An army procurement office is tendering a five-year supply of small reconnaissance drones for foot patrols. A patrol needs to look over the next ridge or roof by day and night, with an aircraft that one soldier carries in a rucksack and opens by hand. The product is a folding quadcopter with a stabilised camera head.

It starts from hard, flat ground, and the camera may be tested there through its whole tilt without touching. Soldiers change the battery without tools. Unit workshops replace arms, propellers and the camera assembly with hand tools, because the tender includes no return to the factory for such damage. Video and control use an encrypted 2.4 GHz link. Existing chargers serve 14.4 V lithium packs. Recordings leave by a USB Type-C cable, whose plug body measures 12.35 × 6.5 mm, or on a microSD card.

| Need | Target or limit |
|---|---|
| Quantity | 300 a year |
| Ready to fly, with battery | at most 2.3 kg |
| Folded, propeller blades not counted | within 360 × 180 × 160 mm |
| Flight time | 35 minutes |
| Battery | 14.4 V nominal |
| Thermal picture | 640 × 512 |
| Daylight picture | one wide and one narrow view |
| Camera tilt | 25° above the horizon to straight down |
| Horizon held level | up to 30° of bank either way |
| Handling | 30 N sideways at the end of any arm, open or folded |
| Weather | IP43, −20 to +50 °C, outdoors |
| Price | at most 12,000 euros an aircraft, without ground station |

## Design

**Lift for 35 minutes**

I start with flight time, since it sets the rotors and the battery. My mass budget is 1,880 g, but a cautious sum of the pieces comes to about 2,080 g, so I size the lift for that. Each rotor then carries 2.08 × 9.81 / 4 = 5.1 N.

With a 310 mm propeller, the ideal power is about 27 W a rotor. I allow for half the electrical power being lost in blades, motor and driver. That makes 4 × 54 = 216 W, and about 14 W of electronics brings hover to 230 W. A 254 mm propeller would fold smaller, but needs 33 W ideal, or about 278 W in all.

Twelve 3.6 V, 3.5 Ah cells hold 151 Wh. At 278 W they are empty after 33 minutes, so the smaller propeller loses. At 230 W, 35 minutes takes 134 Wh, or 89% of the pack. Eight cells would hold only 101 Wh. The chargers fix four cells in series, so I put three in parallel.

Each 600 rpm/V motor drives its propeller directly. I estimate 0.075 N m at 5,000 rpm in hover, against a rated 0.15. At 15 A it gives 15 × 60 / (2π × 600) = 0.24 N m. Thrust and torque grow with speed squared, so 7,200 rpm gives 2.07 times hover: 10.6 N a rotor for 0.16 N m, just over the rated value and well within the peak.

The blades fold on 5 mm posts that are part of a milled 7075 hub. At full speed a 6 g blade pulls with about 240 N, 3 mm above the post's foot. The post is bored for an M3 screw and sees about 67 MPa. The screw alone as a pivot would see over 500 MPa at its core. It therefore only keeps the blade on.

**Arms that pass each other**

The rotor centres stand 565 mm apart across the diagonal, which asks for arms of 200 mm in front and 195 behind. The hinges on one flank are only 157 mm apart, so two folded arms cannot lie end to end. Side by side at one height, the pods would add 36 mm a side to a width of about 160 mm, and break the 180 limit. I stack them instead, with the front hinges 46 mm above the rear ones.

The folded rear motors then lie under the nose. With an upright hinge, their propeller screws would reach 4.5 mm above the nose's underside. I lean the rear pins by 4°, which lowers the folded motor by 195 × sin 110° × sin 4° = 13 mm. The price is that the rear feet swing below the ground plane, so the aircraft must be lifted to fold it. The rear arms go first.

The arms are bought carbon tubes, 10 × 8 mm, with the motor wires inside. At 30 N the front tube sees 30 × 170 / 58 = 88 MPa where it leaves the root. Roots are milled from 7075 and hard anodised, because a sprung acetal wedge rides on their rims. The spring gives about 50 N. On a flank at 35° and a lever of 10.5 mm, that holds an arm with 0.37 N m before friction. In flight it has help: each rotor turns the way its arm folds, so the motor's reaction presses the arm against its open stop.

The rear hinges share one printed bridge across the hull, so their loads do not pull the thin flanks apart. A hand's 30 N at the rear motor makes 5.85 N m. A buttress takes it 13 mm from the pin as 450 N; ending the stop with the lug at 10.5 would raise that to 557 N.

**A camera between two horns**

A pan axis would need a third motor above a head that already reaches the roof's height. The aircraft can turn itself, so I keep roll and pitch. Both motors drive directly, with hollow shafts for the leads, their own bearings and encoders. They give 40 mN m continuously. A brass weight trims the head to an estimated 2 mN m in pitch and 6 in roll, and speeding the head up to 100°/s in 0.05 s takes about 6 more. The yoke is 3 mm aluminium sheet, bent twice, with one arm, since the pitch motor sits in the head's left side and carries it alone.

The 355 g gimbal stands on four silicone dampers of 1.3 N/mm inside the horns. It swings at √(5,200 / 0.355) / 2π = 19 Hz, well below the rotors' 83 Hz in hover. It has 2.5 mm to sway.

The thermal lens barrel reaches 51.1 mm from the pitch axis. I put that axis 54 mm above the feet, and this sets the leg length. The front legs are hollow and hold the antennas.

**Body, heat and rain**

The battery lies on top, its cells across in two rows of six. Underneath it would block the downward camera and lengthen every leg. Two sprung buttons release it, and a foam seal lifts it off its catches.

The price decides the processes. At 300 a year most body pieces are powder-printed PA12, which needs no tools and allows hinge, plunger bore and cable way in one piece. The hinge bridge pays for that choice: I estimate that it costs nearly twice as much printed as moulded. I pay for moulds where pieces are large or many: the PC-ABS hull, 1,500 over the contract, and the glass-filled nylon blades, 2,400 a year. The silicone port plug is moulded too. The hull gets a 1.8 mm floor, 0.6° of draft and a slide for each flank. Front roots and pods serve left and right alike, and so do the rear ones.

Computer, motor drivers and radio lie against one aluminium plate. A blower draws air through the belly, over two folded fin packs and out at the flanks. I estimate 0.6 W/K, so 15 W warms the plate by 25 K.

Air slots of 2.3 to 2.4 mm would admit a 1 mm wire as far as blower and fins, and a 2 mm drain under the camera head would let one in to its board. The belly's slots are therefore moulded 0.9 mm wide and close together, and each flank's grille carries a screen of 0.3 mm stainless sheet, etched with 0.9 mm slots. The head drains through a slot of 0.8 mm, which is gauged with a 1 mm wire because it is printed. About 190 mm² stays open under the blower and 170 at the flanks, where the wide slots would leave about 200 at each.

The deck closes the hull with a foam gasket, 2.6 mm squeezed to 1.85. The port opening is 17 × 12.4 mm, which clears the USB plug's body with the card slot below it.

**One plug for the nose**

I build the arms, gimbal, battery and nose as units. The hull receives its sensors, blower, radio and the nose's wiring, then the plate and boards, then the hinge bridge with its arms, then the deck. All wires to the nose pass one latching plug, with loops that let the nose be held above the hull while it is connected. Four M3 screws hold the nose; two lie under rubber plugs in the roof. A workshop thus changes the nose, with camera and front arms, at one connector. A propeller comes off with two screws. An arm hangs on one pin with its clip, but its wires take longer: a front arm's contacts must be drawn from the nose's plug, and a rear arm's plug lies under the deck.

**Against the brief**

- Mass: not shown yet, 1,880 g budgeted and about 2,080 g by the cautious sum, under a tenth below the 2.3 kg limit; to be weighed.
- Folded size: met, about 325 × 161 × 139 mm without blades, of 360 × 180 × 160 allowed. The folded rear blades stand out at 30° to their arms, about 280 mm over the tips, and need care in the rucksack.
- Flight time: to be tested; 11% of the charge remains by calculation. Cells at −20 °C usually lose more, so the pack must start warm or grow.
- Battery: met, 14.4 V. Change without tools: met. Whether the chargers' plugs fit the pack is to be asked; an adapter must also wake it.
- Pictures: met, a 640 × 512 thermal core and daylight cameras of 82° and 28°.
- Tilt: met in level hover, 30° up to 90° down. Leaning over 5° forward, or back at all, cuts into the need; holding it in wind takes a wider pitch range. On the ground only 2.9 mm remains under the lens barrel, so hard, flat ground is meant literally.
- Bank: met, 35° either way.
- Handling: to be tested. I estimate 35 MPa in the rear hinge bridge at 30 N, and about 39 N as the limit of a folded front arm's stop. Away from its stop an arm leaves its detent at about 2 N; to hold there too, it needs a lock. PA12 weakens in heat, so the bridge must also be worked out at 50 °C.
- IP43: first digit met by size at the air slots and the head's drain, but not in the legs, rotor motors and gimbal cable way. The air slots are 0.9 mm wide and the drain under the camera head 0.8 mm, so both stop a 1 mm wire. The front legs drain through 2 mm holes, which let one in to the antennas, and the motors' open bells let one in to the windings. Whether the office counts these parts is to be asked. The gimbal cap's 11 × 7 mm opening, the nose grommet's 6 × 3.8 mm bore and the yoke's 4 mm cable slot also admit the wire beside their leads; all three need sealing. The narrow slots cost some airflow, so the 0.6 W/K has to be measured with the screens in place, dry and wet. Rain is to be tested. Beside the latches the hull may give 0.4 mm, which leaves the gasket only 14% of squeeze; a leak there calls for a stiffer edge.
- Temperature: to be tested; about 75 °C at computer and radio on a 50 °C day, to be checked against their ratings.
- USB and card: met. Encrypted link: a bought radio, range to be tested.
- Workshop repair: met for propellers and for the nose with its camera; to be tested for single arms, because of their wires.
- Price: not costed; to be summed against 12,000 euros before the offer. Printing without tools, few moulds, shared left and right pieces and the missing pan axis serve it.
- Quantity: the processes suit 300 a year.

design.py (build123d, millimetres) builds the pieces and their assembly, and ends with product, the parts list, where each made piece names the folder of its shop programs. Its other words: bodies: what moves as one, the first standing still; joins: how the copies of a body hold; joints: a tree, each at 0 in the pose drawn; after: joints that move first; holds_by: the pair that keeps a setting, or hand, or load; stops: copies that meet at the end of a range; followers: pushed along until they touch; springs: their two ends; cables: drawn only; order: each copy with the way it comes from, and how far; show: about six seconds of the product at work; comes_out: pulls right out; yearly: how many are made in a year; spec: the ratings, loads, sizes and flows of such a product; drives: what moves each axis; balances: it walks, flies, swims or balances; tolerances: datums, sizes and fits that matter, by piece. Part 1 of 4:

FILE: design.py
"""Folding reconnaissance quadcopter with a two-axis camera ball. +x is its left, the nose points to -y."""
import math
from functools import cache

from build123d import *


# Heights count from 2 under the belly; on its legs the aircraft stands this much higher.
STANDING = Pos(0, 0, 6)

# Fuselage
HALF, BELLY, WAIST, DECK, SEAM, ROOF, CROWN = 38.5, 2, 41, 57, 72, 88, 91.5
NOSE, CHIN_TOP, CHIN_FOOT, TAIL, WALL = -61, 23, -33, 108, 1.8
DECK_FRONT, DECK_REAR, TOWER_REAR, DECK_HALF = -11, 107, -33, 37.5
DRAFT, EDGE = 0.6, 3
RIM = DECK - 0.2  # the moulded hull ends here, in a seam under the nose frame
FUSELAGE_SIDE = [(CHIN_FOOT, BELLY), (TAIL - 0.7, BELLY, 4), (TAIL, DECK), (DECK_FRONT, DECK), (TOWER_REAR, ROOF), (NOSE - 0.6, ROOF),
                 (NOSE + 0.2, CHIN_TOP)]
FUSELAGE_PLAN = [(33.2, NOSE - 1), (37.3, NOSE + 4), (HALF + 0.1, -29), (HALF + 0.1, TAIL + 0.2, 4.6)]
FUSELAGE_FRONT = [(HALF, BELLY - 0.1, EDGE), (HALF, WAIST), (DECK_HALF, DECK), (DECK_HALF, ROOF + 1)]
HORN_TIP, HORN_FOOT, HORN_TOP, HORN_IN, HORN_OUT, BROW = -156, 59, 87, 50, 64, -75
HORN_SECTION = [(HORN_IN, HORN_FOOT), (HORN_OUT - 1, HORN_FOOT), (HORN_OUT, SEAM), (HORN_OUT, HORN_TOP - 2.5), (HORN_OUT - 2.5, HORN_TOP),
                (HORN_IN - 1.5, HORN_TOP), (HORN_IN - 1.5, 83), (HORN_IN, 81)]
ROOF_FRONT = -113
VENT_Y, VENT_TOP, VENT_DEPTH, VENT_TAB, VENT_TAB_DEPTH = (27, 42), 37, 3, (52, 30.2), 1.4
BAY_Y, BAY_HALF, BAY_DEPTH, PANE_T, PANE_SEAM = (6, 25), 26.5, 2.5, 1, 8
GRILLE, AIR_SLOT, SCREEN_T = [(1.05 + 2.1 * k, y) for k in range(6) for y in (-20, -8)], 0.9, 0.3  # no slot admits a 1 mm wire
CHIN_ANGLE = math.degrees(math.atan2(CHIN_TOP - BELLY, CHIN_FOOT - NOSE))

# Inside the hull
FLOOR, SHELF, PLATE_T, PLATE_HALF = BELLY + WALL, 20, 2, 28.5
INNER = 36
NOTCH_Y, NOTCH_FOOT = (71.5, 96), 26  # the rear hinges are let into the hull, with a seam round them
HULL_MOUTH = [(32.8, NOSE + WALL, 2), (35.3, NOSE + 5, 2), (INNER, -36), (INNER, TAIL - 2, 2.5)]
DECK_UNDER, DECK_T, DECK_PLAY, KERB_T, KERB_HEIGHT = 53, 2, 0.25, 1.2, 2
GASKET_Z, GASKET_T, GASKET_DEPTH, GASKET_WIDTH = 54, 2, 1.6, 2.6  # extra-soft foam, squeezed by 30% against the hull
SEAL_RING, SEAL_WIDTH, SEAL_T, SEAL_DEPTH = (33, -7.5, 103), 3, 3, 2  # foam, squeezed by a third; it lifts the freed battery
TOWER_OPENING = [(23.5, -55.2, 1), (23.5, -48, 1), (17.5, -48, 2), (17.5, -24, 3)]
NOSE_PLUG_Y, NOSE_PLUG_HALF, NOSE_PLUG_Z, NOSE_POST_X = -51.6, (22, 3), (38, 52, 59.5, 64), 25.5  # foot, mating face, middle, ends
NOSE_POSTS = [(s * NOSE_POST_X, NOSE_PLUG_Y) for s in (1, -1)]
NOSE_POLES = dict(phases=(11.5, 15, 18.5), antenna=8.3, power=-4.5, control=-1.5, video=1.5, gnss=4.5)
DECK_SCREWS, DECK_SEAT = [(s * 19, y) for s in (1, -1) for y in (82, 95)], 44.5
BRIDGE_SCREWS = [(s * 25, 98.5) for s in (1, -1)]
PILLARS, PILLAR_LENGTH, NOSE_EAR = [(s * 25, y) for s in (1, -1) for y in (-42, -18)], 30, 4.5
COVER_SCREWS, COVER_SEAT, CHEEK, BULKHEAD, ACCESS_D = [(s * 31.8, -34) for s in (1, -1)], 76, 31.5, 4.2, 6.4
PLATE_Y, PLATE_TAB, PLATE_TAIL, CLINCH_D = (-46, 81), 33, (19, 104), 4.2
PLATE_SCREWS = [(s * 25, y) for s in (1, -1) for y in (-30, 75.5)]
STACK_Y, STACK_PITCH, STACK_LIFT, SPREADER_T = -22, 30.5, 12, 4
STACK_HOLES = [(s * STACK_PITCH / 2, t * STACK_PITCH / 2) for s in (1, -1) for t in (1, -1)]
SINK_X, FINS = 20, dict(thickness=0.3, pitch=2, height=15.5, count=8, length=24)
PIPE_X, PIPE_Y, PIPE_SIZE, GAP_PAD_X = 5.5, (-30, 40), (4, 2), 19
SINK_Y = sum(VENT_Y) / 2
BLOWER_Y, BLOWER_SIZE, BLOWER_HEIGHT, BLOWER_HOLES = -13.5, 35, 10, [(14.5, 14.5), (-14.5, -14.5)]
SENSOR_X, RADIO_Y, RADIO_LIFT, RADIO_HOLES = 16.5, 72, 6.2, [(s * 16, t * 20) for s in (1, -1) for t in (1, -1)]
RADIO_HEIGHT, RADIO_PAD = 8, (22, 30, 2.5)
CLIP_Y, CLIP_SCREWS, CLIP_DEPTH = 3, (21, 30.5), 6.5
PORT_Y, PORT_Z, PORT_SIZE, PORT_MODULE, BUTTON_Y = 60, 12.5, (17, 12.4), (21, 14.4, 16), 87
USB_ABOVE, CARD_BELOW = 2, 3.6  # the opening clears a USB Type-C plug's overmould of 12.35 x 6.5
PLUG_T, PLUG_DEPTH, PLUG_SQUEEZE, TETHER, TETHER_PEG = 1.6, 2.7, 0.5, 18, 2.5
BOARD_T, THIN_BOARD_T, POWER_Z, POWER_GAP = 1.6, 1.2, 25, 3
PLATE_TOP, POWER_TOP = SHELF + PLATE_T, POWER_Z + BOARD_T
BLOWER_LEAD, LEAD_HOLE, GIMBAL_LEAD_Z, RANGE_LEAD_Y = (-5, 4.5), 6, 61.5, -57
POWER_OUTLINE = [(28.5, 6, 2), (28.5, 79, 2), (19.5, 79, 1), (19.5, 104, 2)]
POWER_HOLES = [(0, 10), (0, 47), (16, 75.5), (-16, 75.5), (8.5, 99.5), (-8.5, 99.5)]
SOCKET_Y, MOTOR_PLUG_X, MOTOR_PLUG_Y = 90, 25.2, dict(front=27.5, rear=58)

# Sockets and pads on the boards, in each board's own frame
SOCKET_HEIGHT, POWER_PIN_HOLE, BLADE_PIN_PITCH, MOTOR_PIN_PITCH = 4.3, 1.9, 3.2, 3.5
POWER_SOCKETS = {"flight controller": (-20, 10), "computer": (-8.5, 10), "gimbal": (8, 10), "radio": (-15.6, 94.2), "button": (-15.6, 87)}
CONTROLLER_SOCKETS = dict(power=(0, 16.5), gnss=(5.5, -16.5), chin=(-6, -16.5), downward=(-16.5, 7), computer=(16.5, -7))
PACK_PADS = {"minus": (-20.2, 74), "plus": (-14.6, 82.3), 1: (19.8, 78), 2: (-20.6, 90), 3: (22.2, 78), "thermistor": (-21, 93.8)}
GIMBAL_SOCKETS = dict(power=(-6, -6.4, 0), computer=(6.5, -6.4, 0), head=(8.5, 13.4, 0), roll=(-18.8, 2.5, -90),
                      pitch=(18.8, 2.5, 90))  # they lie flat; turned by 0 the mouth faces -y
HEAD_SOCKETS = dict(gimbal=(7, 14.6), video=(-0.5, 10.5), wide=(-15.7, -10.6), tele=(-15.7, -2.4), thermal=(-15.7, 12.6),
                    illuminator=(-6.8, -11.7), range=(1, -11.7))

# Battery: twelve cells across the pack, six below and six above
PACK_HALF, PACK_TOP, PACK_WALL = 36, 95, 1.2
PACK_SIDE = [(DECK_FRONT + 0.4, DECK), (DECK_REAR, DECK), (90.5, PACK_TOP), (-37.2, PACK_TOP)]
CELL_D, CELL_LENGTH, CELL_PITCH, BUS_T = 18.4, 65, 18.6, 0.3
CELL_SHOULDER, INSULATOR_T, TAPPED_CELLS = 63.8, 0.3, (1, 4, 8, 11)
CELL_LOW, CELL_RISE = (-4.6, 68), 16.2
SADDLE_X, SADDLE_HALF, SADDLE_HEIGHT = (20, 32), 4, 1.2
LEAD_GROOVE = CELL_LOW[0] + 4.5 * CELL_PITCH  # between the last two lower cells
KEEL_HALF, KEEL_Y, KEEL_FOOT, PACK_BOARD_Z = 26, (68, 98), 47.5, 52
PACK_BOARD_HOLES, BLADES_X = [(s * 21, 83) for s in (1, -1)], (-8.5, -4.5, -1.5, 1.5, 4.5, 8.5)
SOCKET_DEPTH, BLADE_LENGTHS = 9, (8, 6.5, 6.5, 6.5, 6.5, 8)  # the power blades make first and break last
HOOK_X, HOOK_Y, HOOK_T, HOOK_WIDTH, HOOK_BARB, HOOK_TIP, LEAD_IN = 26, (38, 57), 2.5, 7, 1.6, 40.4, 1
LATCH_Y, LATCH_Z, LATCH_TRAVEL, LATCH_HEEL, LATCH_STOP = sum(HOOK_Y) / 2, (45, 50), 2, 21.5, (26, sum(HOOK_Y) / 2)
LATCH_PAD = [(27, WAIST, 3), (77, WAIST, 1.5), (62, 52, 4), (27, 52, 3)]
LATCH_RECESS, TONGUE_HALF, GUIDE_END, GUIDE_PLAY, COLLAR_T = 37.2, 15.5, 33.9, 0.2, 3
FINGER_TIP, FINGER_WIDTH = 6, 4
LATCH_SPRING = dict(wire=0.5, outer=4.5, active_coils=7, free_length=13, fitted_length=9)

# Arms. A root's own frame has x along the open arm; the arm folds toward +y.
FRONT = dict(hinge=(55, -69, 80), sweep=-27, fold=116, tilt=0, rise=0, twist=3, lean=2, reach=200, root=30, kerb=(20.5, 9))
REAR = dict(hinge=(51, 88, 34), sweep=22, fold=110, tilt=4, rise=0, twist=-4, lean=3, reach=195, root=36,
            kerb=(15.5, 6.5))
# The rear pods are turned back by their hinges' tilt and stand upright, so that no thrust works against their yaw
ROOT_SIZE, KNUCKLE, ROOT_CHAMFER, ROOT_CHAMFER_FROM, HINGE_GAP, LUG = 14, 9, 3, 18, 16, 3.5
BUTTRESS = [(9.8, -3), (13, 7, 4), (13, 14.5, 2), (-1, 11)]  # it backs the wall that stops an open rear root
TUBE_D, TUBE_BORE, SOCKET_D, ROOT_SEAT, POD_SEAT, POD_SOCKET = 10, 8, 10.2, 12, 26, 46
CLOCK_PIN, CLOCK_SEAT, CLOCK_FROM_END = (2, 6), 2.03, 5  # a pin at each end of a tube sets its rotor's cant
WIRE_WINDOW, WIRE_WINDOW_HEIGHT, WIRE_WINDOW_FLOOR = (5.5, 13.5), 6, 2.4
PIN_D, PIN_SHANK, PIN_HEAD, PIN_HEAD_T, PIN_GRIP = 4, 3.96, 8, 2, 27.5
PIN_END, PIN_GROOVE, PIN_GROOVE_D = PIN_GRIP + 2.3, (PIN_GRIP + 0.4, PIN_GRIP + 1.1), 3.2  # groove for DIN 6799 3.2
BUSH_D, BUSH_SEAT, BUSH_LENGTH, BUSH_FLANGE, BUSH_FLANGE_T = 6, 6.1, 5, 9, 0.8
NOTCH_DEPTH, NOTCH_SLOPE, NOTCH_ROUND, NOTCH_CREST, NOTCH_LEAD = 1.8, 32, 2.2, 1, 3
PLUNGER_SIZE, PLUNGER_PLAY, PLUNGER_NOSE, PLUNGER_WEDGE = (10, 8.6), 0.2, 2.5, 30  # along the pin and across it
PLUNGER_LENGTH, PLUNGER_CUP, PLUNGER_HOLLOW = 18, 6.8, 11
DETENT_SPRING = dict(wire=1.1, outer=6.4, active_coils=7, free_length=17.5, fitted_length=13.5)
GROMMET_Y = dict(front=-54, rear=78.5)  # each faces the window of its folded root
DOWELS, DOWEL, DOWEL_SEAT, DOWEL_DEPTH = [(s * 57.5, -82.5) for s in (1, -1)], (3, 10), 2.97, 5  # they keep the front lugs in line
HORN_BOLTS, HORN_SCREWS = ([(s * 57.5, y) for s in (1, -1)] for y in (-89, -134.5))  # from below and from above
POD_D, POD_BORE, MOTOR_SUNK, POD_FLOOR = 36, 31.4, 5, 2.5
FRONT_POD, REAR_POD = (-9, 11.5), (-15, 2)  # underside and top, from the tube's level
LEG_FLANGE, LEG_SPIGOT, LEG_SCREWS = 2.5, 2.5, [(14, 0), (0, 14), (0, -14)]
POD_RIBS, POD_RIB_HEIGHT = range(15, 35, 2), 0.4
LEG_LENGTH, FOOT_LENGTH = 76.8, 24.8

# Rotors. A motor's own frame has z = 0 at the top of its pod.
BELL_D, BELL_SKIRT, BELL_TOP, BEARINGS_Z = 35, (1.5, 11), 15, (5.5, -MOTOR_SUNK)
MOTOR_HOLES = [(r * math.cos(a), r * math.sin(a))
               for r, a in zip((8, 9.5) * 2, (math.radians(45 + 90 * k) for k in range(4)))]  # standard 16 x 19 motor cross
HUB_HOLES = [(6, 0), (-6, 0)]  # standard propeller seat: two M3, 12 apart
HUB_WIDTH, HUB_BASE, HUB_BLOCK, HUB_TOP, HUB_PILOT, PIVOT = 14, 4.5, 18, 10.5, 4.03, 14.5
PROP_RADIUS, PROP_PITCH, EYE_D, EYE_BORE, EYE_T, WASHER_T = 155, 110, 10, 5.2, 4, 1
HUB_POSTS, POST_D, POST_THREAD = [(PIVOT, 0), (-PIVOT, 0)], 5, 7.5  # the blades pull on posts that are part of the hub
# radius, leading edge, trailing edge, thickness, share of the pitch, rise
BLADE_ROWS = [(20, 3.4, -3.4, 3.2, 0, 0), (24, 4, -4, 3.1, 0.05, 0), (29, 7.5, -7.5, 2.9, 0.42, 0.3), (36, 11, -12, 2.7, 0.8, 0.5),
              (45, 12, -17, 2.5, 1.1, 0.7), (57, 11.7, -16, 2.3, 1.15, 0.9),
              (75, 10.7, -13.7, 2, 1.15, 1.2), (95, 9.3, -11.3, 1.8, 1.1, 1.6), (115, 7.7, -9, 1.6, 1.05, 2), (135, 5.7, -7, 1.4, 1, 2.5),
              (147, 3.8, -6, 1.3, 1, 2.8), (PROP_RADIUS, 0.5, -5.5, 1.2, 1, 3)]
CHORD_POINTS, NOSE_LAND, TAIL_LAND = (0, 0.25, 0.5, 0.75, 1), 0.2, 0.6  # the mould fills no thinner tail
SHANK, BLADE_FOLD, REAR_SKEW = (8.5, 8.4), 100, 30  # the shank meets the hub's block

# Gimbal. Its own frame has the origin where the roll and pitch axes cross.
GIMBAL, HEAD_PITCH, ROLL_RANGE, PITCH_DOWN, PITCH_UP = (0, -140, 48), 13, 35, 90, 30
BALL_R, BALL_HALF, FACE, SHELL, SPLIT = 45, 37, -20, 1.6, -2
RECESS_X, RECESS_R, FLANGE_R, FLANGE_T, FLANGE_BORE = 13.5, 27.5, 27, 3, 9
# x, z, outside, length, bore of each lens bezel
WIDE, TELE, THERMAL = (-8.5, 26, 23, 4, 14.8), (-22.5, 7, 20, 13, 14.8), (-4.5, -21, 32.5, 16, 26.5)
LENS_AXES = [lens[:2] for lens in (WIDE, TELE, THERMAL)]
ILLUMINATOR, RANGE_FINDER, FACE_POCKET, POCKET_DEPTH, SEAL_SEAT = (-7, 7), (6.25, 7), (6.5, 13), 3.5, 2.2
CARRIER_T, CARRIER_THREAD, HEAD_SCREWS, FLANGE_SCREWS = 4, 4, [(-23, -14), (-21.5, 22.5), (5, 19)], [(-4, 22.5), (-4, -22.5)]
HEAD_BOARD_Y, HEAD_BOARD, HEAD_BOARD_HOLES = 3, (-19, 10.5, -15, 26), [(-14.5, -5.5), (6.5, -6)]  # its parts face the rear
TRIM_SWING, TRIM_LIFT, TRIM_FROM, TRIM_D, TRIM_T, TRIM_EDGE, TRIM_WEB, TRIM_BORE = 30, 12, 25, 26, 12, 3, 2, 5.5
CARRIER = [(RECESS_X, -25.8, 0.5), (RECESS_X, 25.8, 0.5), (1, 35, 6), (-16, 35, 6), (-30, 16, 10), (-30, -12, 10), (-17, -35, 6),
           (1, -35, 6)]
DAY_HOLES, CORE_HOLES = [(5.3, 5.3), (-5.3, -5.3)], [(8, 8), (-8, -8)]  # M1.6 in the backs of the cameras and of the 21 x 21 thermal core
# side, depth, barrel, front glass and screw holes of each kind of camera
DAY_BODY, CORE_BODY, GLASS_SEAT = (15, 5, 14, 7.5, DAY_HOLES), (21, 11, 25, 16, CORE_HOLES), 3
PITCH_MOTOR, ROLL_MOTOR = (40, 15.5), (32, 11.5)  # diameter and length
MOTOR_SQUARE = [(s * 6.5, t * 6.5) for s in (1, -1) for t in (1, -1)]  # the gimbal motors' four M2
YOKE_X, YOKE_Y, YOKE_T, YOKE_CORNER, YOKE_HALF = RECESS_X + FLANGE_T + PITCH_MOTOR[1], 48, 3, 15, 10
YOKE_SLOT, YOKE_SLOT_WIDTH, YOKE_WEB, ROLL_PIN, PITCH_PIN = 19, 4, 3, (3, 12), (4, 20)
PITCH_PIN_SEAT, PITCH_PIN_R, PITCH_PIN_AT, ROLL_PIN_R, OVERRUN = 3.97, 22.5, -125, 21, 3
COVER_X, COVER_SCREWS_Y = 44, [(24.5, 6), (24.5, -6)]
SADDLE_BORE, COVER_HOLE = 50.6, 2.2  # close holes keep the saddle clear of the pitch stop pin
DRUM_R, DRUM_FLAT, DRUM_BACK = 36, -22, YOKE_Y + YOKE_T + ROLL_MOTOR[1]
DRUM_STEP, CAP_HALF = 21, (28.8, 19.3)  # the step keeps the shroud off the brow
YOKE_RELIEF_X, YOKE_RELIEF = (7, 14), 2  # the yoke dips into the shroud's floor at the end of its roll
CAP_SCREWS, ROLL_LEAD_Z = [(s * 19, z) for s in (1, -1) for z in (-14, 14)], -12.5
DAMPERS, DAMPER_FOOT, DAMPER_TOP, EAR = [(s * 55, y) for s in (1, -1) for y in (-145, -104)], 61.5, 81.5, (70, 73)
DAMPER_D, DAMPER_NECK, DAMPER_FLANGE, EAR_HALF, SWAY = 10, 6, 1.5, 4.6, 2.5
BEAM_X, BEAM_T, BEAM_HALF, BEAM_LIP, BEAM_SEAT, BEAM_SCREWS = 45.5, 3.5, 5.5, 2, 1.6, (47.5, 54)
BEAM_Z, BEAM_END = sum(EAR) / 2 - GIMBAL[2], DRUM_BACK - 4
RANGE_SCREWS, RANGE_SEAT, WINDOW_SCREWS = [(12, -55), (-12, -55)], 16.2, [(15.5, 0), (-15.5, 0)]
COMPASS_AT, COMPASS_LEAD = (-30, -104, CROWN - WALL), (-20, 88)  # far from the cells
RANGE_SIDE = [(-72, 24.5), (-72, 22, 1), (-62, 13.5, 1), (-51.5, 13.5), (-51.5, 24.5)]

ADD, CUT, KEEP = Mode.ADD, Mode.SUBTRACT, Mode.INTERSECT
HERE = Location()


# Sketches and plain features. Across x a sketch's axes are (y, z), across y (x, z), across z (x, y).
def outline(corners, grow=0):
    """A face through corners (u, v) or (u, v, radius)."""
    face = Face(Wire.make_polygon([c[:2] for c in corners]))
    for u, v, radius in (c for c in corners if len(c) > 2 and c[2]):
        face = face.fillet_2d(radius, [face.vertices().sort_by_distance((u, v, 0))[0]])
    return Face(face.outer_wire().offset_2d(grow, kind=Kind.INTERSECTION)) if grow else face


def oblong(u0, u1, v0, v1, radius=0):
    return outline([(u0, v0, radius), (u1, v0, radius), (u1, v1, radius), (u0, v1, radius)])


def disc(d, at=(0, 0)):
    return Face(Wire.make_circle(d / 2, Plane(origin=(*at, 0))))


def hexagon(flats):
    return outline([polar(flats / math.sqrt(3), 60 * k) for k in range(6)])


def both(corners):
    """Half an outline and its mirror image."""
    return [*corners, *((-c[0], *c[1:]) for c in reversed(corners))]


def polar(r, degrees):
    return r * math.cos(math.radians(degrees)), r * math.sin(math.radians(degrees))


def across(axis, at):
    return {"x": Plane.YZ.offset(at), "y": Plane.XZ.offset(-at), "z": Plane.XY.offset(at)}[axis].location


def prism(axis, sketch, start, end, mode=ADD, on=HERE):
    way = Vector(*(axis == k for k in "xyz"))
    faces = [on * across(axis, start) * face for face in (sketch if isinstance(sketch, list) else [sketch])]
    extrude(faces, amount=end - start, dir=(on * Location(way)).position - on.position, mode=mode)


def rod(axis, d, start, end, spots=((0, 0),), mode=ADD, on=HERE):
    prism(axis, [disc(d, spot) for spot in spots], start, end, mode, on)


def block(x, y, z, mode=ADD, on=HERE):
    prism("z", oblong(*x, *y), *z, mode, on)


def turned(profile, mode=ADD, on=HERE):
    """A profile (radius, z) or (radius, z, fillet), revolved about z."""
    revolve(on * Plane.XZ.location * outline(profile), axis=Axis.Z.located(on), mode=mode)


def drafted(sketch, base, tip, mode=ADD, angle=DRAFT):
    """A prism along z that narrows from its base to its tip, to leave a mould or to lead in."""
    for face in sketch if isinstance(sketch, list) else [sketch]:
        cone = Solid.extrude_taper(face if face.normal_at().Z > 0 else -face, (0, 0, abs(tip - base)), angle)
        add(Pos(0, 0, base) * (cone if tip > base else cone.mirror(Plane.XY)), mode=mode)


def left_to_right():
    """What has been built on the left holds for the right side too."""
    split(bisect_by=Plane.YZ, keep=Keep.TOP)
    mirror(about=Plane.YZ)


# Frames of the arms and the gimbal
def hand(arm, side):
    """1 where the arm folds anticlockwise seen from above; these two rotors turn that way too."""
    return side if arm is FRONT else -side


def hinge_frame(arm, side=1):
    x, y, z = arm["hinge"]
    return Pos(side * x, y, z) * Rot(Z=arm["sweep"] if side > 0 else 180 - arm["sweep"]) * Rot(Y=-arm["rise"]) * Rot(X=side * arm["tilt"])


def root_frame(arm, side=1):
    """A root is turned over for the other hand."""
    return hinge_frame(arm, side) * Rot(X=0 if hand(arm, side) > 0 else 180)


def plunger_angle(arm):
    """Each plunger lies square to the flank."""
    return 180 + abs(arm["sweep"])


def plunger_frame(arm, side=1):
    return root_frame(arm, side) * Rot(Z=plunger_angle(arm)) * Rot(Y=90)


def pod_frame(arm, side=1):
    return hinge_frame(arm, side) * Rot(X=side * arm["twist"]) * Pos(arm["reach"], 0, 0) * Rot(Y=-arm["lean"])


def pod_levels(arm):
    return FRONT_POD if arm is FRONT else REAR_POD


def motor_frame(arm, side=1):
    return pod_frame(arm, side) * Pos(0, 0, pod_levels(arm)[1])


NOSE_AT = (PLUNGER_NOSE + (KNUCKLE - NOTCH_DEPTH) * polar(1, NOTCH_SLOPE)[0]) / polar(1,
        NOTCH_SLOPE + NOTCH_LEAD)[0] - PLUNGER_NOSE  # tip of a plunger on its notch's flank
SPRING_FLOOR = NOSE_AT + PLUNGER_LENGTH - PLUNGER_HOLLOW + DETENT_SPRING["fitted_length"]
CHIN = Pos(0, CHIN_FOOT, BELLY) * Rot(X=-CHIN_ANGLE)  # z points into the hull, -y up the slope
RANGE_FACE = Pos(0, -62, 13.5) * Rot(X=-math.degrees(math.atan2(8.5, 10))) * Pos(0, -6, 0)  # z points into the housing
NOSE_GATE = Pos(0, NOSE, GIMBAL_LEAD_Z) * Rot(Z=-90) * Rot(X=90)  # x points out of the tower
AT_GIMBAL = Pos(*GIMBAL)
AT_HEAD = AT_GIMBAL * Rot(X=HEAD_PITCH)
TRIM = Rot(Z=TRIM_SWING) * Rot(X=TRIM_LIFT - 90) * Pos(0, 0, TRIM_FROM)  # in the head; z points out, to the rear and right


# Airframe
@cache
def fuselage(inset=0):
    with BuildPart() as part:
        prism("x", outline(FUSELAGE_SIDE, -inset), -HALF - 1, HALF + 1)
        prism("z", outline(both(FUSELAGE_PLAN), -inset), 0, CROWN, KEEP)
        prism("y", outline(both(FUSELAGE_FRONT), -inset), NOSE - 1, TAIL + 1, KEEP)
        if not inset:
            prism("y", outline([(HALF - EDGE - 0.4, -0.2), (HALF + 1, -0.2), (HALF + 1, 2.6)]), -40, 2, CUT, CHIN)
            left_to_right()
    return part.part


@cache
def horn():
    with BuildPart() as part:
        prism("y", outline(HORN_SECTION), HORN_TIP, BROW)
        prism("x", outline([(HORN_TIP, HORN_FOOT), (BROW, HORN_FOOT), (BROW, HORN_TOP), (HORN_TIP + 3, HORN_TOP),
                            (HORN_TIP, HORN_TOP - 3)]), 0, HORN_OUT + 1, KEEP)
        prism("z", outline([(0, HORN_TIP), (HORN_OUT - 2, HORN_TIP), (HORN_OUT + 1, HORN_TIP + 3), (HORN_OUT + 1, BROW), (0, BROW)]), 0,
              CROWN, KEEP)
        prism("z", oblong(HORN_IN - 10, HORN_OUT - 2.2, HORN_TIP + 3.5, -96, 3), DAMPER_FOOT, DAMPER_TOP, CUT)
        x, y = HORN_SCREWS[0]
        prism("z", oblong(x - 3.8, HORN_OUT - 1.5, y - 3.5, y + 3.5, 1), DAMPER_FOOT, DAMPER_TOP)
        rod("y", 1.6, HORN_TIP, HORN_TIP + 1, [(HORN_IN + 2, SEAM + 2.7)], CUT)
    return part.part


def sway_room():
    """The gimbal's beam swings clear of the horn"""
    block((HORN_IN - 1, BEAM_X + BEAM_T + SWAY), (-100, BROW - 1.5), (DAMPER_FOOT, DAMPER_TOP), CUT)


def plunger_section(grow=0):
    u, v = (size / 2 + grow for size in PLUNGER_SIZE)
    return oblong(-u, u, -v, v, max(0, grow - PLUNGER_PLAY))


def plunger_housing(arm, start):
    prism("z", plunger_section(1.8), start, SPRING_FLOOR + 1.6, on=plunger_frame(arm))


def plunger_way(arm):
    prism("z", plunger_section(PLUNGER_PLAY), 0, SPRING_FLOOR, CUT, plunger_frame(arm))


def fork_lead_in(arm, start):
    """Both lugs are bevelled where the root goes in"""
    half, on = HINGE_GAP / 2, root_frame(arm) * Rot(Z=plunger_angle(arm) - 180)
    prism("y", outline([(start, half), (start + 5, half + 1.5), (start + 5, -half - 1.5), (start, -half)]), -5, 5, CUT, on)


def hinge_seat(arm):
    """Room for a root to swing in, the wall that stops it when open, and the plunger's bore"""
    on, clear, angle = root_frame(arm), KNUCKLE + 0.6, plunger_angle(arm)
    face, far = Vector(*polar(clear, angle)), Vector(*polar(26, angle - 90))
    swing = outline([(0, -ROOT_SIZE / 2), (40, -ROOT_SIZE / 2), (40, 40), tuple(face + far)[:2], tuple(face)[:2]])
    prism("z", swing, -HINGE_GAP / 2, HINGE_GAP / 2, CUT, on)
    rod("z", 2 * clear, -HINGE_GAP / 2, HINGE_GAP / 2, mode=CUT, on=on)
    plunger_way(arm)


def fold_stop(arm):
    """A kerb on the lower lug, under the wires, that the folded root meets"""
    s, (reach, width) = hand(arm, 1), arm["kerb"]
    block((KNUCKLE + 0.5, reach), (s * ROOT_SIZE / 2, s * (ROOT_SIZE / 2 + width)), (-HINGE_GAP / 2 - 1, -3.4),
          on=hinge_frame(arm) * Rot(Z=s * arm["fold"]))


def pin_holes(arm):
    top = HINGE_GAP / 2 + LUG
    rod("z", PIN_D, -30, 30, mode=CUT, on=hinge_frame(arm))
    rod("z", PIN_HEAD + 0.6, -30, top - PIN_GRIP, mode=CUT, on=hinge_frame(arm))


def grommet_frame(arm, side=1):
    x = DECK_HALF if arm is FRONT else HALF
    return Pos(side * x, GROMMET_Y["front" if arm is FRONT else "rear"],
               arm["hinge"][2] + (0 if arm is FRONT else 0.6)) * Rot(Z=90 - 90 * side)


def grommet_neck(grow=0):
    return oblong(-2.6 - grow, 2.6 + grow, -3.8 - grow, 3.8 + grow, 2 + grow)


def inner_wall(z):
    return INNER - (DECK - z) * math.tan(math.radians(DRAFT))


@cache
def hull_room():
    """The inside of the hull, with what stands up from its floor"""
    (front, rear), bulge = VENT_Y, HALF - VENT_DEPTH - WALL
    radio, blower = [(x, RADIO_Y + y) for x, y in RADIO_HOLES], [(x, BLOWER_Y + y) for x, y in BLOWER_HOLES]
    duct = [(-2, -33), (25.5, -33), (25.5, -29), (20.5, -22), (20.5, 5.6), (9.3, BAY_Y[0] + 2.6), (9.3, front - 1.5), (HALF, front - 1.5),
            (HALF, front), (7.8, front), (7.8, BAY_Y[0] + 1.4), (19, 4.4), (19, -22.5), (24, -29.5), (24, -31.5), (-2, -31.5)]
    with BuildPart() as part:
        drafted(outline(both(HULL_MOUTH)), DECK, FLOOR)
        block((-HALF, HALF), (-50, 10), (-30, 2.8), CUT, CHIN)
        drafted(oblong(bulge, HALF, front - WALL, rear + WALL), BELLY, VENT_TOP + WALL, CUT)
        drafted([outline(duct), oblong(-2, HALF, rear, rear + 1.5)], BELLY, SHELF, CUT)
        drafted(oblong(15.7, 28.8, -54, CHIN_FOOT + 0.8, 2), BELLY, 17.4, CUT)
        prism("z", oblong(-BAY_HALF - 1.5, BAY_HALF + 1.5, BAY_Y[0] - 1.5, BAY_Y[1] + 1.5, 3), BELLY, BELLY + BAY_DEPTH + WALL, CUT)
        drafted([disc(6.2, spot) for spot in PLATE_SCREWS + BRIDGE_SCREWS], BELLY, SHELF, CUT)
        rod("z", 3, SHELF - 4.5, SHELF, PLATE_SCREWS + BRIDGE_SCREWS)
        drafted([disc(2.6, spot) for spot in PLATE_SCREWS + BRIDGE_SCREWS], SHELF, FLOOR)
        drafted([disc(4.8, spot) for spot in radio], BELLY, FLOOR + RADIO_LIFT, CUT)
        rod("z", 1.8, BELLY + 1, SHELF, radio)
        drafted([disc(5, spot) for spot in RANGE_SCREWS], 15, RANGE_SEAT + 11, CUT)
        drafted([disc(5, spot) for spot in NOSE_POSTS], 15, NOSE_PLUG_Z[0], CUT)
        rod("z", 1.8, NOSE_PLUG_Z[0] - 8, NOSE_PLUG_Z[0], NOSE_POSTS)
        left_to_right()
        drafted([disc(4.7, spot) for spot in blower], BELLY, FLOOR + 8, CUT)
        rod("z", 1.8, FLOOR, FLOOR + 8, blower)
    return part.part


def vent_opening():
    return oblong(VENT_Y[0] + 2, VENT_Y[1] - 2, FLOOR + 2.5, SHELF - 1, 1)


def vent_tab(inset=0):
    end, foot = VENT_TAB
    return oblong(VENT_Y[1] - 4, end - inset, foot + inset, VENT_TOP - inset, 1.5 - inset)


def tongue_section(grow=0):
    return oblong(LATCH_Y - TONGUE_HALF - grow, LATCH_Y + TONGUE_HALF + grow, LATCH_Z[0] - grow, LATCH_Z[1] + grow)


def finger_sections(grow=0):
    return [oblong(y - FINGER_WIDTH / 2 - grow, y + FINGER_WIDTH / 2 + grow, LATCH_Z[0] - grow, LATCH_Z[1] + grow)
            for y in (LATCH_Y + s * (TONGUE_HALF - FINGER_WIDTH / 2) for s in (1, -1))]


def hook_ways(inner, outer, grow=0):
    return [oblong(inner - grow, outer + grow, y - HOOK_WIDTH / 2 - 0.3 - grow, y + HOOK_WIDTH / 2 + 0.3 + grow) for y in HOOK_Y]


def port_opening(grow=0):
    length, height = PORT_SIZE
    return oblong(-length / 2 - grow, length / 2 + grow, -height / 2 - grow, height / 2 + grow, 2 + grow)


def latch_recess():
    prism("x", outline(LATCH_PAD, 0.3), LATCH_RECESS, HALF + 9, CUT)


def make_hull():
    with BuildPart() as part:
        add(fuselage())
        block((-HALF, HALF), (NOSE - 1, TAIL), (RIM, CROWN), CUT)
        # flank: air outlet, latch, two screw heads, and the notch for the rear hinges' bridge
        prism("x", oblong(*VENT_Y, 0, VENT_TOP, 1.5), HALF - VENT_DEPTH, HALF + 1, CUT)
        prism("x", vent_tab(), HALF - VENT_TAB_DEPTH, HALF + 1, CUT)
        prism("x", vent_opening(), 30, HALF, CUT)
        latch_recess()
        prism("x", tongue_section(0.3), INNER - 1, HALF, CUT)
        block((INNER - 1, HALF + 1), NOTCH_Y, (NOTCH_FOOT, DECK), CUT)
        for z in CLIP_SCREWS:
            countersink(2, Pos(HALF - 0.3, CLIP_Y, z) * Rot(Y=90), 3)
        # belly: air inlet and sensor bay; chin: a recess with two pockets
        prism("z", [oblong(x - AIR_SLOT / 2, x + AIR_SLOT / 2, y - 5.2, y + 5.2, 0.3) for x, y in GRILLE], 0, FLOOR + 1, CUT)
        prism("z", oblong(-BAY_HALF, BAY_HALF, *BAY_Y, 3), 0, BELLY + BAY_DEPTH, CUT)
        rod("z", 10, 0, BELLY + BAY_DEPTH + WALL + 0.1, [(SENSOR_X, sum(BAY_Y) / 2)], CUT)
        with BuildPart(mode=Mode.PRIVATE) as recess:
            prism("z", oblong(-20, 20, -50.5, CHIN_FOOT - 1.6), 0, CHIN_TOP)
            block((-30, 30), (-40, 5), (-20, 1.2), KEEP, CHIN)
        add(recess.part, mode=CUT)
        drafted(oblong(17.5, 27, -54, CHIN_FOOT - 1, 1), BELLY, 15.6, CUT)
        rod("z", 1.8, 15, RANGE_SEAT + 10, RANGE_SCREWS, CUT)
        left_to_right()
        add(hull_room(), mode=CUT)
        # way for the range sensor's cable, port and power button
        rod("z", 3, 15, CHIN_TOP + 4, [(0, RANGE_LEAD_Y)], CUT)
        rod("x", 7.2, -HALF - 1, 1 - INNER, [(BUTTON_Y, PORT_Z)], CUT)
        rod("x", TETHER_PEG, -HALF - 1, 1 - INNER, [(PORT_Y + TETHER, PORT_Z)], CUT)
        prism("x", Pos(PORT_Y, PORT_Z) * port_opening(), -HALF - 1, 1 - INNER, CUT)
    return part.part


def make_nose_frame():
    """The tower's middle storey and the two horns; the web of each is a front hinge's lower lug."""
    x, y = PILLARS[1]
    with BuildPart() as part:
        add(fuselage())
        add(fuselage(WALL), mode=CUT)
        with BuildPart(mode=Mode.PRIVATE) as inside:  # bulkhead, cheeks, ears and bosses
            block((0, HALF), (NOSE, NOSE + BULKHEAD), (DECK, SEAM))
            block((CHEEK, HALF), (NOSE, DECK_FRONT), (DECK, SEAM))
            prism("z", oblong(x - 4.5, HALF, y - 4.7, DECK_FRONT, 2), DECK, SEAM)
            prism("z", oblong(20.5, HALF, PILLARS[0][1] - 4.5, DECK_FRONT, 2), DECK, DECK + NOSE_EAR)
            prism("z", [oblong(x - 2.8, HALF, y - 3, y + 3, 1) for x, y in COVER_SCREWS if x > 0], DECK, SEAM)
            add(fuselage(WALL / 2), mode=KEEP)
        add(inside.part)
        add(horn())
        prism("z", outline([(DECK_HALF - 1.2, BROW), (HORN_OUT - 1, BROW), (HORN_OUT - 1, -58, 2), (DECK_HALF - 1.2, -41)]),
              HORN_FOOT, SEAM)
        block((0, 70), (HORN_TIP - 1, TAIL), (SEAM, CROWN), CUT)
        block((0, 70), (HORN_TIP - 1, TAIL + 1), (0, DECK), CUT)
        fold_stop(FRONT)
        pin_holes(FRONT)
        rod("z", 3, SEAM - 5, SEAM, COVER_SCREWS, CUT)
        fork_lead_in(FRONT, 5.5)
        sway_room()
        rod("z", 3.4, DECK, SEAM, HORN_BOLTS + PILLARS, CUT)
        rod("z", DAMPER_NECK, HORN_FOOT, DAMPER_FOOT, DAMPERS, CUT)
        rod("z", 4, SEAM - 6.5, SEAM, HORN_SCREWS, CUT)
        rod("z", DOWEL_SEAT, HORN_FOOT, SEAM, DOWELS, CUT)
        prism("z", oblong(x - 3.2, x + 3.2, y - 3.2, 0, 3.1), DECK + NOSE_EAR, SEAM, CUT)  # a pocket that drains to the rear
        prism("x", grommet_neck(), -WALL, 0, CUT, NOSE_GATE)
        for start, end in ((0, 1), (-BULKHEAD - 1, -WALL)):
            prism("x", grommet_neck(0.7), start, end, CUT, NOSE_GATE)
        left_to_right()
    return part.part


def make_hinge_bridge():
    """Both rear hinges, each two lugs under a gusset, tied across the hull; it slides down into the hull's notches."""
    rear, top, (front, back) = hinge_frame(REAR), HINGE_GAP / 2 + LUG, NOTCH_Y
    lug = outline([(-22, -10.5), (0, -10.5), (9.8, -8, 6), (10.5, 9.5, 2), (-2, 11.5), (-8, 15), (-22, 15)])
    gusset = outline([(-4.5, top), (4.5, top), (11, top - 1.9), (20, top - 1.9), (20, 25), (-17, 25), (-17, 20)])
    cheek, foot = inner_wall(SHELF) - 0.15, NOTCH_FOOT + 0.2
    with BuildPart() as part:
        prism("z", lug, top - PIN_GRIP, top + 8, on=rear)
        prism("z", outline(BUTTRESS), -top, top, on=rear)
        prism("y", gusset, -20, 20, CUT, rear)
        prism("y", outline([(0, 0), (HALF + 0.15, 0), (HALF + 0.15, WAIST), (DECK_HALF + 0.15, DECK), (0, DECK)]), 60, 120, CUT)
        prism("y", outline([(cheek - 1, foot), (HALF, foot), (HALF, WAIST), (DECK_HALF, RIM), (INNER, RIM), (INNER, DECK_UNDER - 0.5),
                            (cheek - 1, DECK_UNDER - 0.5)]), front + 0.2, back - 0.2)
        block((INNER, HALF + 1), (front + 2, back - 0.2), (foot, 47))
        with BuildPart(mode=Mode.PRIVATE) as room:
            block((HALF, 90), (60, 120), (10, 60))
            hinge_seat(REAR)
        add((Pos(HALF, 60, 10) * Solid.make_box(90 - HALF, 60, 50)).cut(room.part), mode=CUT)
        # cheek, two ties, foot and bosses
        block((cheek - 2, cheek), (front - 2, 103.4), (foot - 2, DECK_UNDER - 0.5))
        block((0, cheek), (101, 103.4), (POWER_Z + 4, DECK_UNDER - 0.5))
        block((0, cheek), (80.8, 83.2), (POWER_Z + 6, DECK_SEAT))
        block((21, cheek), (95, 103.4), (SHELF, SHELF + 2.5))
        block((29, cheek), (95, 103.4), (SHELF, POWER_Z + 5))
        (x, near), (_, far) = DECK_SCREWS[:2]
        prism("z", [disc(6.2, (x, near)), oblong(x - 3.1, x + 3.1, far - 3.1, 103, 1)], DECK_SEAT - 6.5, DECK_SEAT)
        fold_stop(REAR)
        block((cheek, HALF + 0.15), NOTCH_Y, (0, foot), CUT)
        plunger_housing(REAR, KNUCKLE + 3)
        plunger_way(REAR)
        fork_lead_in(REAR, 8)
        prism("x", oblong(-7, 3.5, -4.7, 4.7, 2.8), 0, 3.5, CUT, grommet_frame(REAR))
        prism("x", oblong(-3.5, 3.5, -4.7, 4.7, 2.8), -7, -WALL, CUT, grommet_frame(REAR))
        prism("x", grommet_neck(), -WALL, 0, CUT, grommet_frame(REAR))
        pin_holes(REAR)
        latch_recess()
        rod("z", 3, DECK_SEAT - 5, DECK_SEAT, DECK_SCREWS, CUT)
        rod("z", 2.4, SHELF, SHELF + 3, BRIDGE_SCREWS, CUT)
        left_to_right()
    return part.part


def make_nose_cover():
    front = hinge_frame(FRONT)
    x, y, _ = FRONT["hinge"]
    with BuildPart() as part:
        add(fuselage())
        add(horn())
        block((0, HORN_OUT - 1), (BROW - 6, NOSE + 1), (SEAM, ROOF))
        block((0, HORN_IN), (BROW - 7, BROW), (SEAM, ROOF), CUT)
        add(fuselage(WALL), mode=CUT)
        block((0, 70), (HORN_TIP - 1, TAIL + 1), (0, SEAM), CUT)
        # roof with the front hinges' upper lugs
        roof = outline(both([(HORN_OUT - 1.5, ROOF_FRONT, 3), (HORN_OUT - 1.5, y + 7, 7), (DECK_HALF, y + 13, 8),
                             (DECK_HALF, TOWER_REAR - 2.5)]))
        prism("z", roof, HORN_TOP, CROWN)
        chamfer(part.faces().sort_by(Axis.Z)[-1].edges(), 0.8)
        prism("z", oblong(-45, 45, ROOF_FRONT + 2, BROW - 1, 3), HORN_TOP - 1, CROWN - WALL, CUT)
        block((0, 26), (BROW + WALL, TOWER_REAR - 6), (SEAM + WALL, CROWN - WALL), CUT)
        prism("z", oblong(HORN_IN + 1.5, HORN_OUT - 3, HORN_SCREWS[0][1] + 5, DAMPERS[1][1] - 6, 2), SEAM, HORN_TOP - WALL,
              CUT)  # a pocket
        sway_room()
        with BuildPart(mode=Mode.PRIVATE) as pillar:
            rod("z", 7, SEAM, ROOF, COVER_SCREWS)
            add(fuselage(WALL / 2), mode=KEEP)
        add(pillar.part)
        plunger_housing(FRONT, KNUCKLE)
        hinge_seat(FRONT)
        fork_lead_in(FRONT, 5.5)
        rod("z", PIN_D, 0, 20, mode=CUT, on=front)
        prism("x", grommet_neck(), -WALL, 0, CUT, grommet_frame(FRONT))
        prism("x", grommet_neck(0.7), -WALL - 2, -WALL, CUT, grommet_frame(FRONT))
        rod("z", 2.4, SEAM, COVER_SEAT, COVER_SCREWS, CUT)
        rod("z", 4.4, COVER_SEAT, CROWN, COVER_SCREWS, CUT)
        rod("z", 3.4, SEAM, HORN_TOP, HORN_SCREWS, CUT)
        rod("z", 4, SEAM, SEAM + 8.5, HORN_BOLTS, CUT)
        rod("z", DOWEL[0], SEAM, SEAM + DOWEL_DEPTH, DOWELS, CUT)
        rod("z", DOWEL[0] - 0.2, SEAM, SEAM + DOWEL_DEPTH + 1, DOWELS, CUT)
        rod("z", ACCESS_D + 3.2, ROOF - WALL, CROWN - 1, PILLARS[:1])  # a way for the key to the nose's front screws
        rod("z", ACCESS_D, SEAM, CROWN, PILLARS[:1], CUT)
        rod("z", ACCESS_D + 2, CROWN - 1, CROWN, PILLARS[:1], CUT)
        left_to_right()
        rod("y", 2, BROW - 1.5, BROW + WALL + 1, [COMPASS_LEAD], CUT)
    return part.part


def countersink(d, on, depth):
    """A seat for an ISO 10642 head whose top lies at z = 0."""
    turned([(0, 1), (1.125 * d, 1), (1.125 * d, 0), (0.6 * d, -0.525 * d), (0.6 * d, -depth), (0, -depth)], CUT, on)


def vent_grille(side):
    """Lines the channel in the flank; its head is flush, with a tab to the rear."""
    floor, (front, rear) = HALF - VENT_DEPTH, VENT_Y
    with BuildPart() as part:
        prism("x", oblong(front + 0.3, rear - 0.3, BELLY + 0.6, VENT_TOP - 0.3, 1.2), floor, floor + 1.2)
        prism("x", oblong(front + 0.3, rear - 0.3, VENT_TAB[1] + 0.3, VENT_TOP - 0.3, 1.2), floor, HALF)
        prism("x", vent_tab(0.3), HALF - VENT_TAB_DEPTH, HALF)
        prism("x", [oblong(front + 2, rear - 2, z, z + 5.6, 0.9) for z in (6.5, 13.1)], floor, HALF, CUT)
        if side < 0:
            mirror(about=Plane.YZ, mode=Mode.REPLACE)
    return part.part


def make_left_grille():
    return vent_grille(1)


def make_right_grille():
    return vent_grille(-1)


def make_air_screen():
    """Lies on a grille's floor, across its bar, and keeps a 1 mm wire out."""
    (front, rear), half = VENT_Y, AIR_SLOT / 2
    with BuildPart() as part:
        prism("z", oblong(front + 0.8, rear - 0.8, 5, 20.2, 0.8), 0, SCREEN_T)
        prism("z", [oblong(SINK_Y + 1.3 * k - half, SINK_Y + 1.3 * k + half, 6.5, 18.7) for k in range(-4, 5)], 0, SCREEN_T, CUT)
    return part.part


def latch(side):
    """A release button; its tongue has two eyes for the battery's hooks, a slot for the stop screw, and two fingers that keep it square."""
    x, y = LATCH_STOP
    with BuildPart() as part:
        prism("x", outline(LATCH_PAD), LATCH_RECESS + LATCH_TRAVEL + 0.2, HALF + 4)
        chamfer(part.faces().sort_by(Axis.X)[-1].edges(), 0.8)
        prism("x", [oblong(y0, y0 + 15, z, z + 1.8, 0.8) for y0 in (32, 48.5) for z in (44, 47.2)], HALF + 2.9, HALF + 5, CUT)
        prism("z", oblong(LATCH_HEEL - 1.5, HALF + 2.5, LATCH_Y - TONGUE_HALF, LATCH_Y + TONGUE_HALF, 1), *LATCH_Z)
        prism("x", finger_sections(), FINGER_TIP, LATCH_HEEL)
        chamfer(part.faces().group_by(Axis.X)[0].edges(), 0.6)
        prism("z", hook_ways(HOOK_X - 0.1, HOOK_X + HOOK_T + LATCH_TRAVEL + 0.3, 0.1), *LATCH_Z, CUT)
        block((x - 1.1, x + 1.6 + LATCH_TRAVEL), (y - 1.3, y + 1.3), LATCH_Z, CUT)
        block((LATCH_HEEL - 2, LATCH_HEEL), (LATCH_Y - 2.5, LATCH_Y + 2.5), LATCH_Z, CUT)
        if side < 0:
            mirror(about=Plane.YZ, mode=Mode.REPLACE)
    return part.part


def make_left_latch():
    return latch(1)


def make_right_latch():
    return latch(-1)


def chin_pane(grow=0):
    return oblong(-18.8 - grow, 18.8 + grow, -4.2 - grow, 4.2 + grow, 2 + grow)

def make_range_housing():
    with BuildPart() as part:
        prism("x", outline(RANGE_SIDE), -21, 21)
        prism("y", oblong(-21, 21, 13.5, 24.5, 3), -80, -40, KEEP)
        add(fuselage(), mode=CUT)
        prism("z", chin_pane(0.3), -1, PANE_T, CUT, RANGE_FACE)
        rod("z", 1.8, 0, 7.2, WINDOW_SCREWS, CUT, RANGE_FACE)
        block((-11, 11), (-3, 3), (0, 4.5), CUT, RANGE_FACE)
        block((-1.5, 1.5), (-64, RANGE_LEAD_Y + 1.5), (17.8, 22.5), CUT)
        rod("z", 2.5, 0, 30, RANGE_SCREWS, CUT)
        rod("z", 4.8, 0, RANGE_SEAT, RANGE_SCREWS, CUT)
    return part.part


def pack(inset=0):
    with BuildPart() as part:
        prism("x", outline(PACK_SIDE, -inset), inset - PACK_HALF, PACK_HALF - inset)
        fillet([e for e in part.edges() if e.center().Z > DECK + inset + 1], 3 - inset)
    return part.part


def cell_spots():
    """(y, z, way its plus pole points) along the pack; each three in a row are one parallel group."""
    y, z = CELL_LOW
    return [(y + (k - 1) * CELL_PITCH / 2, z + CELL_RISE * (1 - k % 2), 1 - 2 * (k // 3 % 2)) for k in range(12)]


def make_battery_case():
    with BuildPart() as part:
        add(pack())
        add(pack(PACK_WALL), mode=CUT)
        block((-40, 40), (-40, 110), (DECK, DECK + PACK_WALL), CUT)
    return part.part


def make_battery_base():
    """The pack's floor: a lip for the case, saddles for the cells, a keel for the board and four hooks."""
    top, (front, rear) = DECK + PACK_WALL, KEEL_Y
    barb, half = LATCH_Z[0] - 0.1, HOOK_WIDTH / 2
    hook = [(HOOK_X, DECK), (HOOK_X, barb), (HOOK_X - HOOK_BARB, barb), (HOOK_X - HOOK_BARB, barb - 0.5), (HOOK_X + 0.6, HOOK_TIP),
            (HOOK_X + HOOK_T - LEAD_IN, HOOK_TIP), (HOOK_X + HOOK_T, HOOK_TIP + 2 * LEAD_IN), (HOOK_X + HOOK_T, DECK)]
    taper = outline(both([(half - 1.5 * LEAD_IN, HOOK_TIP), (half, HOOK_TIP + 3 * LEAD_IN), (half, DECK)]))
    keel = oblong(-KEEL_HALF, KEEL_HALF, front, rear, 2)
    with BuildPart() as part:
        add(pack())
        block((-40, 40), (-40, 110), (top, PACK_TOP), CUT)
        inner = PACK_HALF - PACK_WALL - 0.1
        prism("z", oblong(-inner, inner, DECK_FRONT + 1.4, DECK_REAR - 3, 2), top, top + 1.5)
        prism("z", oblong(1.2 - inner, inner - 1.2, DECK_FRONT + 2.6, DECK_REAR - 4.2, 1), top, top + 1.5, CUT)
        for y, _, _ in cell_spots()[1::2]:
            block(SADDLE_X if y < front else (KEEL_HALF - 1.3, SADDLE_X[1]), (y - SADDLE_HALF, y + SADDLE_HALF), (top, top + SADDLE_HEIGHT))
        rod("x", CELL_D + 0.1, 0, CELL_LENGTH / 2 + 0.5, [(y, z) for y, z, _ in cell_spots()[1::2]], CUT)
        with BuildPart(mode=Mode.PRIVATE) as one:
            prism("y", outline(hook), -half, half)
            prism("x", taper, 0, PACK_HALF, KEEP)
        add([Pos(0, y) * one.part for y in HOOK_Y])
        prism("z", keel, KEEL_FOOT + LEAD_IN, DECK)
        drafted(keel, KEEL_FOOT + LEAD_IN, KEEL_FOOT, angle=40)
        prism("z", oblong(1.3 - KEEL_HALF, KEEL_HALF - 1.3, front + 1.3, rear - 1.3, 1), KEEL_FOOT + 1.2, top, CUT)
        rod("z", 5.6, KEEL_FOOT, PACK_BOARD_Z, PACK_BOARD_HOLES)
        rod("z", 3, KEEL_FOOT, PACK_BOARD_Z, PACK_BOARD_HOLES, CUT)
        block((0, 11.3), (SOCKET_Y - 4.3, SOCKET_Y + 4.3), (KEEL_FOOT, PACK_BOARD_Z), CUT)
        left_to_right()
    return part.part


def bus_plate(count):
    """Steel strip over the ends of one or two parallel groups; the origin is the first cell's."""
    spots = [(y - cell_spots()[0][0], z - cell_spots()[0][1]) for y, z, _ in cell_spots()[:count]]
    corners = [spots[0], spots[1], spots[2]] if count == 3 else [spots[0], spots[1], spots[5], spots[4]]
    with BuildPart() as part:
        prism("z", Face(outline(corners).outer_wire().offset_2d(4.5)), 0, BUS_T)
    return part.part


def make_end_bus_plate():
    return bus_plate(3)


def make_bus_plate():
    return bus_plate(6)


def make_cell_insulator():
    """Fish paper between the bus plates and the leads that pass them, with a hole where a lead is soldered on."""
    spots = [spot[:2] for spot in cell_spots()]
    with BuildPart() as part:
        prism("z", Face(outline([spots[k] for k in (0, 1, 11, 10)]).outer_wire().offset_2d(6)), 0, INSULATOR_T)
        rod("z", 6, 0, INSULATOR_T, [spots[k] for k in TAPPED_CELLS], CUT)
    return part.part


def deck_outline(inset):
    return outline(both(HULL_MOUTH), -DECK_PLAY - inset)


def seal_outline():
    half, front, rear = SEAL_RING
    return (oblong(-half, half, front, rear, 5) - oblong(SEAL_WIDTH - half, half - SEAL_WIDTH, front + SEAL_WIDTH, rear - SEAL_WIDTH,
                                                         5 - SEAL_WIDTH)).face()


def make_deck():
    """The battery's tray: it plugs the hull's mouth, with grooves for two seals, a well for the keel and two latch guides."""
    under, (front, rear), (half, seal_front, seal_rear) = DECK - DECK_T, KEEL_Y, SEAL_RING
    floor, rib, well = LATCH_HEEL - LATCH_SPRING["fitted_length"], SEAL_WIDTH + 1.2, KEEL_FOOT - 0.4
    heel, mouth = LATCH_HEEL - 1.5 - LATCH_TRAVEL, KEEL_HALF + 0.4 + LEAD_IN
    slot = HOOK_X - HOOK_BARB - 0.3, HOOK_X + HOOK_T + 0.2
    with BuildPart() as part:
        prism("z", deck_outline(0), DECK_UNDER, DECK)
        prism("z", deck_outline(0) - deck_outline(GASKET_DEPTH), GASKET_Z, GASKET_Z + GASKET_T, CUT)
        prism("z", [oblong(-32.5, 32.5, -55, seal_front - 1.2, 3), oblong(rib - half, half - rib, seal_front + rib, seal_rear - rib, 2)],
              DECK_UNDER, under, CUT)
        # a kerb keeps water that creeps under the tower out of the hull
        prism("z", outline(both(TOWER_OPENING), KERB_T), under, DECK + KERB_HEIGHT)
        block((7, 8.4), (-20, front), (under - 4, under))
        rod("z", 7, PLATE_TOP + PILLAR_LENGTH, under, PILLARS)
        pad = oblong(16, HALF, NOSE, PILLARS[0][1] + 4.5)  # the tower bears on it
        prism("z", (deck_outline(0.5) & pad).face(), PLATE_TOP + PILLAR_LENGTH, GASKET_Z)
        prism("z", (deck_outline(GASKET_DEPTH) & pad).face(), GASKET_Z, under)
        prism("z", oblong(-KEEL_HALF - 1.8, KEEL_HALF + 1.8, front - 1.8, rear + 1.8, 3), well - 1.4, under)
        rod("z", 6.2, DECK_SEAT, well, DECK_SCREWS)
        prism("z", oblong(-KEEL_HALF - 0.4, KEEL_HALF + 0.4, front - 0.4, rear + 0.4, 2), well, DECK, CUT)
        block((0, 12.6), (SOCKET_Y - 5.6, SOCKET_Y + 5.6), (40, DECK), CUT)
        drafted(oblong(-mouth, mouth, front - 0.4 - LEAD_IN, rear + 0.4 + LEAD_IN, 2 + LEAD_IN), DECK, DECK - 1.5 * LEAD_IN, CUT, 33)
        # latch guide: a box for the tongue, a sleeve for each finger and a cup for the spring
        prism("x", tongue_section(1.6), heel - 1.6, GUIDE_END)
        prism("x", finger_sections(1.6), FINGER_TIP - LATCH_TRAVEL, heel)
        block((floor - 1.6, heel), (LATCH_Y - 4, LATCH_Y + 4), (LATCH_Z[0] - 1.6, under))
        for x, z in (((heel - 1.6, GUIDE_END), GASKET_Z), ((heel - 1.6, half - rib), under)):
            block(x, (LATCH_Y - TONGUE_HALF - 1.6, LATCH_Y + TONGUE_HALF + 1.6), (LATCH_Z[1], z))
        prism("x", tongue_section(GUIDE_PLAY), heel, HALF, CUT)
        prism("x", finger_sections(GUIDE_PLAY), 0, heel, CUT)
        rod("x", 5, floor, LATCH_HEEL, [(LATCH_Y, sum(LATCH_Z) / 2)], CUT)
        prism("z", hook_ways(*slot), 40, DECK, CUT)
        drafted(hook_ways(*slot, LEAD_IN), DECK, DECK - 1.5 * LEAD_IN, CUT, 33)
        prism("z", outline(both(TOWER_OPENING)), 0, DECK + KERB_HEIGHT, CUT)
        prism("z", seal_outline(), DECK - SEAL_DEPTH, DECK, CUT)
        rod("z", 1.8, LATCH_Z[1], DECK, [LATCH_STOP], CUT)
        rod("z", 4.6, under, DECK, [LATCH_STOP], CUT)
        rod("z", 3.4, 0, DECK, PILLARS, CUT)
        for spot in DECK_SCREWS[:2]:
            countersink(2, Pos(*spot, well - 0.1), 5)
        left_to_right()
    return part.part


def make_deck_gasket():
    return sheet_piece((deck_outline(GASKET_DEPTH - GASKET_WIDTH) - deck_outline(GASKET_DEPTH)).face(), GASKET_T)


def make_battery_seal():
    return sheet_piece(seal_outline(), SEAL_T)


def make_latch_seal():
    """A collar of extra-soft foam round the latch's tongue, squeezed by a third between the deck's guide and the hull."""
    return sheet_piece((tongue_section(COLLAR_T - 0.1) - tongue_section(-0.1)).face(), COLLAR_T)


def stack_holes():
    return [(x, STACK_Y + y) for x, y in STACK_HOLES]


def plate_outline():
    with BuildSketch() as sketch:
        add(oblong(-PLATE_HALF, PLATE_HALF, *PLATE_Y, 2))
        add(oblong(-PLATE_TAB, PLATE_TAB, VENT_Y[0] - 1.5, VENT_Y[1] + 1.5, 1))  # these tabs roof the air's way out
        add(oblong(-PLATE_TAIL[0], PLATE_TAIL[0], 0, PLATE_TAIL[1], 2))  # the tail covers the radio and bears the battery's plug
        with Locations(*PLATE_SCREWS):
            Circle(1.2, mode=CUT)
        with Locations(*PILLARS):
            Circle(1.7, mode=CUT)
        with Locations(BLOWER_LEAD):
            Circle(LEAD_HOLE / 2, mode=CUT)
    return sketch.sketch.face()


def make_chassis_plate():
    with BuildPart() as part:
        prism("z", plate_outline(), 0, PLATE_T)
        rod("z", CLINCH_D, 0, PLATE_T, stack_holes() + POWER_HOLES, CUT)
    return part.part


def make_heat_sink():
    """A strip folded to fins; its upper crests are bonded to the chassis plate."""
    t, pitch, height, count, length = FINS.values()
    with BuildPart() as part:
        block((-t / 2, (count - 1) * pitch + t / 2), (0, length), (0, height))
        prism("y", [oblong(k * pitch + t / 2, (k + 1) * pitch - t / 2, t * (k % 2), height - t * (1 - k % 2)) for k in range(count - 1)],
              0, length, CUT)
    return part.part


def make_wire_clip():
    low, high = CLIP_SCREWS
    with BuildPart() as part:
        prism("x", oblong(-3, 3, low - 3, high + 3, 1.5), -CLIP_DEPTH, 0)
        prism("y", oblong(-5.2, -1, low + 2, high - 2, 1), -3, 3, CUT)
        block((-CLIP_DEPTH, -4), (-3, 3), ((low + high) / 2 - 0.7, (low + high) / 2 + 0.7), CUT)  # the wires are pressed in here
        rod("x", 1.7, -CLIP_DEPTH, 0, [(0, z) for z in CLIP_SCREWS], CUT)
    return part.part
